Teaching and analysis laboratories buy reagents in large glass bottles with a 38-430 screw neck, but their ported caps and bottle-top dispensers fit GL45 necks. They need a thread adapter that stays on the bottle and gives it a GL45 neck, so that nobody has to decant. The bottles are vented and never under pressure. They hold aqueous reagents and alcohols.

**Bottle neck:** right-hand thread, 36.88 to 37.49 mm over the ridge, root 35.10 mm at most, pitch 4.23 mm. The neck is 24 mm from rim to shoulder. The glass rim is flat from 30 to 34 mm diameter.

**GL45 side:** right-hand round thread, major 44.3 to 45.0 mm, minor 41.6 to 42.3 mm, pitch 4 mm, with 24 mm clear below the sealing face. Caps reach up to 23.6 mm down. Their flat liners bear between 30 and 40 mm diameter.

Users close the adapter by hand to 3 N·m and the cap to 2.6 N·m. They wipe it with 70% ethanol or dilute bleach, machine-wash it, and autoclave it with closures slack.

The maker is a laboratory-ware firm. It has turning, milling, moulding, welding and packing departments, and outside suppliers of tools, seals, glass, metal parts and printing.

| Target | Limit |
|---|---|
| Yearly volume | 20,000 |
| Cap seat above the glass rim | 5 mm at most |
| Width, to clear the bottle's finger loop | 65 mm at most |
| Clear opening for tubes and funnels | 23 mm at least |
| Finger force at 3 N·m | 125 N at most |
| Dispenser pumping load | 60 N |
| Leakage, bottle on its side, closed at 20 °C, kept at 5 to 40 °C | no drips |
| Cap opened one-handed | adapter stays on the bottle |
| Autoclave | 121 °C, 20 min |
| Factory cost, tooling included | €1.50 at most |

# The design

**What the two necks leave free**

1. **Put one thread inside the other.** The plain alternative is a coupling with the bottle thread below and the GL45 neck above it. Its cap seat would stand more than 24 mm above the glass, against a limit of 5. Nested threads fit. The GL45 root is 42 mm and the socket's groove floor is 37.8 mm, so (42 − 37.8) / 2 = 2.1 mm of wall remains between them. The product is then a sleeve with a lip across its top, and the lip lies between the cap's liner and the glass rim.

2. **Let the neck height set the flange.** The GL45 side needs 24 mm clear, and the grip must go below that. A 3 mm flange makes the whole 27 mm high. The seal meets the glass 23.5 mm above the flange's foot, so on a 24 mm neck the foot stops 0.5 mm above the shoulder. The cap seat rises 27 − 23.5 = 3.5 mm. Using the full 5 mm would allow a thicker flange and lip, but a thick lip sinks in moulding, and the lip is a sealing face.

**Closing on glass without a gasket**

3. **Mould the seal into the lip.** A loose faced washer would tolerate a wavy rim better. It is also a second part to buy, fit and lose in the washer, and the cost aim goes against it. A flat plastic face would spread the closing force over the whole glass land. I use a V bead 1 mm high with a 0.3 mm tip radius, on a 32 mm circle in the middle of the 30 to 34 mm land.

4. **Work out the closing force.** With friction of 0.2, 3 N·m gives 3000 / (16 × 0.2 + 18.15 × 0.268) = about 370 N. Here 16 mm is the bead's radius and 18.15 mm the thread's mean radius; 0.268 is flank friction plus lead. The bead carries 370 / (π × 32) = 3.7 N per mm. A flat face on the same land would see only 370 / 201 mm² = 1.8 MPa.

5. **Thicken the lip where it bends.** The bead is 1.7 mm inside the socket wall. The moment there is 370 / (π × 35.4) × 1.7 = 5.7 N·mm per mm, and a 2.5 mm lip sees 6 × 5.7 / 2.5² = 5.5 MPa. The lip is 2.5 mm thick outside a 29 mm circle and thins to 2 mm at the hole. Stress peaks where the inner groove ends under the seat. I estimate 15 MPa there at 3 N·m, about half of yield, still to be tested. Once the cap is on, the liner's band spans the bead, and a 60 N pumping load is small beside the 370 N of closing force.

6. **Make the hole 26 mm.** This passes the tubes and leaves a flat top ring out to 40.4 mm, which covers the liner's whole band. A 30 mm hole, as in a glass GL45 neck, would cut into the bead's rounded foot.

**Threads that run freely and stay put**

7. **Inner thread.** The crest is 35.4 mm and the groove floor 37.8 mm, with pitch 4.23 mm and no taper. On the largest neck this leaves 0.3 mm of play on the diameter at both root and crest. A moulding 0.2 mm small still turns. On the smallest neck the ridges overlap by (36.88 − 35.4) / 2 = 0.74 mm a side. A 45° lead-in from 41.5 mm guides the neck in. The sleeve's wall is thinnest there, 1.8 mm.

8. **Outer thread.** Major is 44.7 mm, minor 42 mm and pitch 4 mm, with a round crest of 1 mm radius. The plain 42 mm collar above it centres the cap before the threads meet. The deepest cap stops 0.4 mm above the flange.

9. **Rely on friction to hold both joints.** The lead angles are 2.1° inside and 1.7° outside, far below a friction angle of about 11°. So neither joint runs back by itself, and the model has no latch. That doesn't settle which joint opens first. At the same friction, a cap just closed to 2.6 N·m breaks away at 2.6 × (17.5 × 0.2 + 21.7 × 0.20) / (17.5 × 0.2 + 21.7 × 0.26) = about 2.2 N·m, and a crept bead holds only an estimated 1.5. Before release the washer described below must be shown to grip harder than the cap, or a latch must be added.

**A grip below the cap**

10. **Flange of 55 mm.** At 3 N·m the fingers supply 3000 / 27.5 = 109 N. A 48 mm flange would just reach the 125 N limit, but it would stand out only 1.65 mm beyond the thread. A 65 mm one would need 92 N, and would use all the room beside the finger loop. The edge carries 128 flutes, 0.3 mm deep. A 1 mm recess underneath leaves a wall of about 2 mm, close to the sleeve's.

**Material and process**

11. **Polypropylene.** It withstands 121 °C, machine washing, ethanol and dilute bleach. Polyethylene is too soft at that heat. PBT is stiffer, but repeated hot steam attacks it, and it costs more. PTFE resists more solvents, but would have to be turned from bar. A blank 55 mm across and 27 mm long holds 64 cm³ for a part of about 13 cm³, so four fifths becomes swarf. Cost settles it. Mass is about 13 cm³ × 0.9 g/cm³ = 12 g.

12. **Injection moulding, one cavity.** At about 30 s a cycle, 20,000 pieces take 167 hours a year, so one cavity is enough and keeps the tool cheap.

13. **Unscrew the core.** Pulling the core straight out would stretch the socket by (37.8 − 35.4) / 35.4 = 6.8%, with a lip at one end and a flange at the other holding it stiff. An unscrewing core needs constant pitch and a free end no wider than the bore. The groove therefore fades out below the seat.

**What the mould asks of the shape**

- The cavity plate forms the lip's top and the hole. Two slides form the outer thread, whose sloping flanks let them draw sideways.
- The threaded core forms the socket and the bead.
- The core plate forms the flange's underside and the flutes. The flutes stop the piece turning while the core unscrews. They are open below and end under a smooth top edge.
- The hole, recess, rim and flutes have 1° of draft. The flange's top slopes 1° for the slides.
- Inside corners are rounded 0.5 mm.
- The gate is at the flange's edge and the ejector pins are in the recess, away from both seals.

**From mould to bottle**

1. Mould and cool. Part the slides, lift the cavity, unscrew the core, eject, and clip the gate.
2. After a day, gauge both threads, leak-test samples, and bag. The washer to be added will be the only bought part, pushed into the socket before the leak test.
3. The user screws the adapter onto the bottle, closes it to 3 N·m, then fits the tube and cap.

**Check against the brief**

| Target | Verdict |
|---|---|
| 20,000 a year | Met: 167 machine hours |
| Cap seat 5 mm at most | Met: 3.5 mm with the bare bead; the washer may add 1.5 mm at most |
| Width 65 mm at most | Met: 55 mm |
| Opening 23 mm at least | Met: 26 mm at its narrowest |
| Finger force 125 N at most | Met: 109 N |
| Pumping load 60 N | To be tested; it passes through the lip to the glass |
| No drips, 5 to 40 °C | Not met at 40 °C: creep and heat use up the bead's give |
| Adapter stays when the cap opens | Not met at 40 °C, for the same reason; at 20 °C to be tested, estimated break-away 1.5 N·m against 1.3 for a cap that has slackened too, but not met against the 2.2 of one just closed |
| Autoclave 121 °C | To be tested; loose only |
| €1.50 | Not costed; served by PP and one cavity, with a washer to add; tool, moulding and washer must be priced before release |

**Trade-offs, and what stays open**

- Polypropylene creeps, and it grows more than glass. I estimate that the joint slackens by 0.0024 mm a degree, still to be tested. From 20 to 40 °C that takes 0.05 mm of an estimated 0.06 to 0.08 mm of elastic give. The adapter must be heated loose and tightened cool. A break-away of 1.5 N·m means that creep leaves 1500 / (16 × 0.2 + 18.15 × 0.194) = about 220 N, 60% of the closing force; 0.194 is flank friction less lead. The give falls likewise to 0.036 to 0.048 mm, so at 40 °C the bead barely touches the glass or leaves it. The model below still seals with the bare bead, so before release the washer refused in step 3 must come back, in EPDM and captive in the socket. Its thickness, its hold on the glass at 40 °C and the way it stays in the socket have to be worked out and tested; the unscrewing core can't form a ring groove to keep it there.
- If the adapter was closed lightly, or its bead has crept, the user must hold the flange while opening the cap.
- With the bare bead, a chipped or wavy rim needs the user's own washer. A neck shorter than 23.5 mm would meet the flange before the bead.
- Caps with a plug seal don't suit the 26 mm hole.
- Aromatic and chlorinated solvents swell the material, and strong oxidisers attack it.
- The collar is 3.3 mm thick beside the seat and may sink slightly. A weld line crosses the lip and must be flush.

design.py (build123d, millimetres) builds the pieces and their assembly, and ends with product, the parts list, where each made piece names the folder of its shop programs. Its other words: order: each copy with the way it comes from, and how far; carries: the load of its use; yearly: how many are made in a year; spec: the ratings, loads, sizes and flows of such a product.

FILE: design.py
from math import radians, tan

from build123d import *


NECK_H, FLANGE_H = 24, 3  # a GL45 neck is 24 clear from rim to shoulder
HEIGHT = NECK_H + FLANGE_H
DRAFT = 1  # degrees
CORNER_R = 0.5  # thread roots and other inside corners
FLANK = 30  # degrees, both threads and the bead; many 38-430 caps have a buttress instead
SUNK = 0.02  # a thread's foot lies this far behind the face that it starts from
RUN_OUT_OFFSET, RUN_OUT_ANGLE = 1.6, 85  # the threads fade on an eccentric helix of the same lead

# Lip: the cap's liner seals on its top, the bottle's rim on the bead under it
LIP_T, LIP_ROUND, HOLE_D = 2, 0.8, 26
SEAT_D, SEAT_T = 29, 2.5  # thicker outside this circle, where tightening bends it
BEAD_D, BEAD_H, BEAD_R = 32, 1, 0.3  # 23.5 above the flange's foot, so it seals first on a 38-430 neck of 24
LIP_Z, SEAT_Z = HEIGHT - LIP_T, HEIGHT - SEAT_T

# Outer thread: GL45 neck, DIN 168 round thread, right hand
GL45_D, GL45_ROOT_D, GL45_PITCH, GL45_CREST_R = 44.7, 42, 4, 1
GL45_TOP_Z, GL45_TURNS = 21.4, 4  # from the collar down to the flange
GL45_TOP_ANGLE = 110  # where the full ridge ends

# Inner thread: 38-430 cap, 1.2 deep, parallel, six turns to the inch, right hand
CAP38_D, CAP38_BORE_D, CAP38_PITCH = 37.8, 35.4, 4.23  # runs freely on the largest 38-430 neck
CAP38_GROOVE_W, CAP38_CREST_R = 2.4, 0.3  # the groove's width at its floor
CAP38_TOP_Z, CAP38_TOP_ANGLE, CAP38_TURNS = 21.8, 200, 5  # from under the seat down through the mouth
MOUTH_D = 41.5  # 45 degree lead-in for the bottle's neck

# Flange: the finger grip, hollow underneath for an even wall
FLANGE_D, FLANGE_ROUND = 55, 0.4
RECESS_D, RECESS_H = 51, 1
FLUTES, FLUTE_R, FLUTE_DEPTH, FLUTE_H = 128, 0.45, 0.3, 2.4


def thread(foot_d, tip_d, pitch, turns, foot_r, tip_r, tip_w=0):
    """Full turns from z = 0 down, with a run-out at each end. The tip is one arc, or tip_w wide with round corners."""
    foot, back, toe = foot_d / 2 - SUNK, foot_d / 2 - CORNER_R, pitch / 2 - SUNK
    tip = tip_d / 2 if tip_w else tip_d / 2 + tip_r
    half = tip_w / 2 + (tip - foot) * tan(radians(FLANK))
    corners = [(tip, -tip_w / 2), (tip, tip_w / 2)] if tip_w else [(tip, 0)]
    fade = Edge.make_helix(pitch, pitch * RUN_OUT_ANGLE / 360, foot - RUN_OUT_OFFSET, center=(RUN_OUT_OFFSET, 0, 0))
    with BuildSketch(Plane.XZ) as section:
        Polygon((back, -toe), (foot, -toe), (foot, -half), *corners, (foot, half), (foot, toe), (back, toe), align=None)
        fillet([section.vertices().sort_by_distance(corner)[0] for corner in corners], tip_r)
        fillet([section.vertices().sort_by_distance((foot, z))[0] for z in (-half, half)], foot_r)
    with BuildPart() as turn:
        sweep(section.sketch, Edge.make_helix(pitch, pitch, foot), is_frenet=True)
    with BuildPart() as run_out:
        sweep(section.sketch, fade, is_frenet=True)
    with BuildPart() as helix:
        with Locations([(0, 0, -(k + 1) * pitch) for k in range(turns)]):
            add(turn)
        with Locations((0, 0, 0), Pos(0, 0, -turns * pitch) * Rot(180, 0, 0)):
            add(run_out)
    return helix.part


def make_adapter(bore_d=CAP38_BORE_D):
    """bore_d: across the crests of the inner thread."""
    hole, bore, root, mouth = HOLE_D / 2, bore_d / 2, GL45_ROOT_D / 2, MOUTH_D / 2
    rim, recess, slope = FLANGE_D / 2, RECESS_D / 2, tan(radians(DRAFT))
    bead_half = (BEAD_H + BEAD_R) * tan(radians(FLANK))
    bead = [(BEAD_D / 2 - bead_half, SEAT_Z), (BEAD_D / 2, SEAT_Z - BEAD_H - BEAD_R), (BEAD_D / 2 + bead_half, SEAT_Z)]
    ridge = thread(GL45_ROOT_D, GL45_D, GL45_PITCH, GL45_TURNS, CORNER_R, GL45_CREST_R)

    with BuildPart() as groove:
        add(thread(bore_d, CAP38_D, CAP38_PITCH, CAP38_TURNS, CAP38_CREST_R, CORNER_R, CAP38_GROOVE_W))
        Cylinder(bore - CORNER_R / 2, 2 * HEIGHT, mode=Mode.SUBTRACT)  # keeps the run-out clear of the bead

    with BuildPart() as flute:
        Sphere(FLUTE_R)
        Cone(FLUTE_R + FLUTE_H * slope, FLUTE_R, FLUTE_H, align=(Align.CENTER, Align.CENTER, Align.MAX))

    with BuildPart() as adapter:
        # Flange, sleeve with its lead-in, and lip with its sealing bead
        with BuildSketch(Plane.XZ) as wall:
            Polygon(
                (recess, 0), (rim - FLANGE_H * slope, 0), (rim, FLANGE_H - (rim - root) * slope), (root, FLANGE_H),
                (root, HEIGHT), (hole + LIP_T * slope, HEIGHT), (hole, LIP_Z), (SEAT_D / 2, SEAT_Z), *bead,
                (bore, SEAT_Z), (bore, RECESS_H + mouth - bore), (mouth, RECESS_H), (recess - RECESS_H * slope, RECESS_H),
                align=None,
            )
            inside = [(root, FLANGE_H), (recess, RECESS_H), (bore, SEAT_Z), bead[0], bead[2]]
            fillet([wall.vertices().sort_by_distance(corner)[0] for corner in inside], CORNER_R)
            for corner, radius in [((root, HEIGHT), LIP_ROUND), ((rim, FLANGE_H), FLANGE_ROUND), (bead[1], BEAD_R)]:
                fillet(wall.vertices().sort_by_distance(corner)[0], radius)
        revolve(axis=Axis.Z)

        # Outer thread
        with Locations(Pos(0, 0, GL45_TOP_Z) * Rot(0, 0, GL45_TOP_ANGLE)):
            add(ridge)

        # Inner thread: its groove fades below the seat's corner, so the core that forms it can unscrew
        with Locations(Pos(0, 0, CAP38_TOP_Z) * Rot(0, 0, CAP38_TOP_ANGLE)):
            add(groove, mode=Mode.SUBTRACT)

        # Grip flutes, round at the top, widening by the draft and open below
        with Locations((0, 0, FLUTE_H - FLUTE_R)), PolarLocations(rim + FLUTE_R - FLUTE_DEPTH, FLUTES):
            add(flute, mode=Mode.SUBTRACT)
    return adapter.part


if __name__ == "__main__":
    assembly = Compound(children=[
        Location((0, 0, 0)) * make_adapter(),  # Adapter-1
    ])

OUTER_THREAD = {"male": True, "d": GL45_D, "pitch": GL45_PITCH, "from": [0, 0, FLANGE_H], "to": [0, 0, GL45_TOP_Z]}
INNER_THREAD = {"male": False, "d": CAP38_D, "pitch": CAP38_PITCH, "from": [0, 0, FLANGE_H], "to": [0, 0, CAP38_TOP_Z]}

# Handling: degrees turned against N mm. The bottle and the cap are the user's own.
# The adapter goes on tighter than the cap, so it stays on the bottle when the cap is opened.
BOTTLE_JOINT = {"mate": "38-430 neck", "grip": "Adapter-1", "at": [FLANGE_D / 2, 0, FLANGE_H / 2], "hold": "bottle",
                "by": ["thread friction", "bead pressed on the bottle's rim"]}
CAP_JOINT = {"mate": "GL45 cap", "grip": "GL45 cap", "at": [FLANGE_D / 2, 0, GL45_TOP_Z], "hold": "Adapter-1",  # by its bottle
             "by": ["thread friction", "cap's liner squeezed on the lip"]}
BOTTLE_TURN = (3.75, 10, 3000)  # free turns, degrees to seat, closing torque
CAP_TURN = (3, 30, 2600)


def act(name, joint, curve):
    return {"act": name, **joint, "from": curve[0][0], "to": curve[-1][0], "curve": curve,
            "source": "turns worked; closing torque from closure guides; running torque guessed"}


def closing(turns, seating, torque):
    run = turns * 360
    return [[0, 20], [run, 50], [run + seating / 2, 0.4 * torque], [run + seating, torque]]


def opening(turns, seating, torque):
    run = turns * 360
    return [[run + seating, torque / 2], [run + seating / 2, 0.2 * torque], [run, 50], [0, 20]]


product = {
    "name": "Laboratory bottle thread adapter, GL45 to 38 mm",
    "yearly": 20000,
    "pieces": {
        "Adapter": {"folder": "adapter", "material": "PP", "finish": "#969b97 plastic", "threads": [OUTER_THREAD, INNER_THREAD]},
    },
    "order": [{"put": ["Adapter-1"]}],
    "carries": [{"on": ["Adapter-1"], "newtons": 60}],  # a dispenser being pumped; it bears on the bottle's rim, not on the floor
    "spec": {
        "size": [FLANGE_D, FLANGE_D, HEIGHT],
        "grams": 12,
        "mates": [["Adapter-1", "GL45 neck"], ["Adapter-1", "38-430 cap"]],
        "wetted": ["Adapter-1"],
        "meets": ["water", "ethanol", "bleach", "autoclave"],
        "range_c": [0, 121],  # PP grows more than glass: it is washed hot and autoclaved loose, and tightened once cool
        "flows": [{"of": "water", "bar": 0, "in": [0, 0, FLANGE_H], "out": [0, 0, HEIGHT - LIP_T / 2], "bore": 25}],
        "acts": [
            act("screw onto the bottle", BOTTLE_JOINT, closing(*BOTTLE_TURN)),
            act("screw cap close", CAP_JOINT, closing(*CAP_TURN)),
            act("screw cap open", CAP_JOINT, opening(*CAP_TURN)),
            act("unscrew from the bottle", BOTTLE_JOINT, opening(*BOTTLE_TURN)),
        ],
    },
}
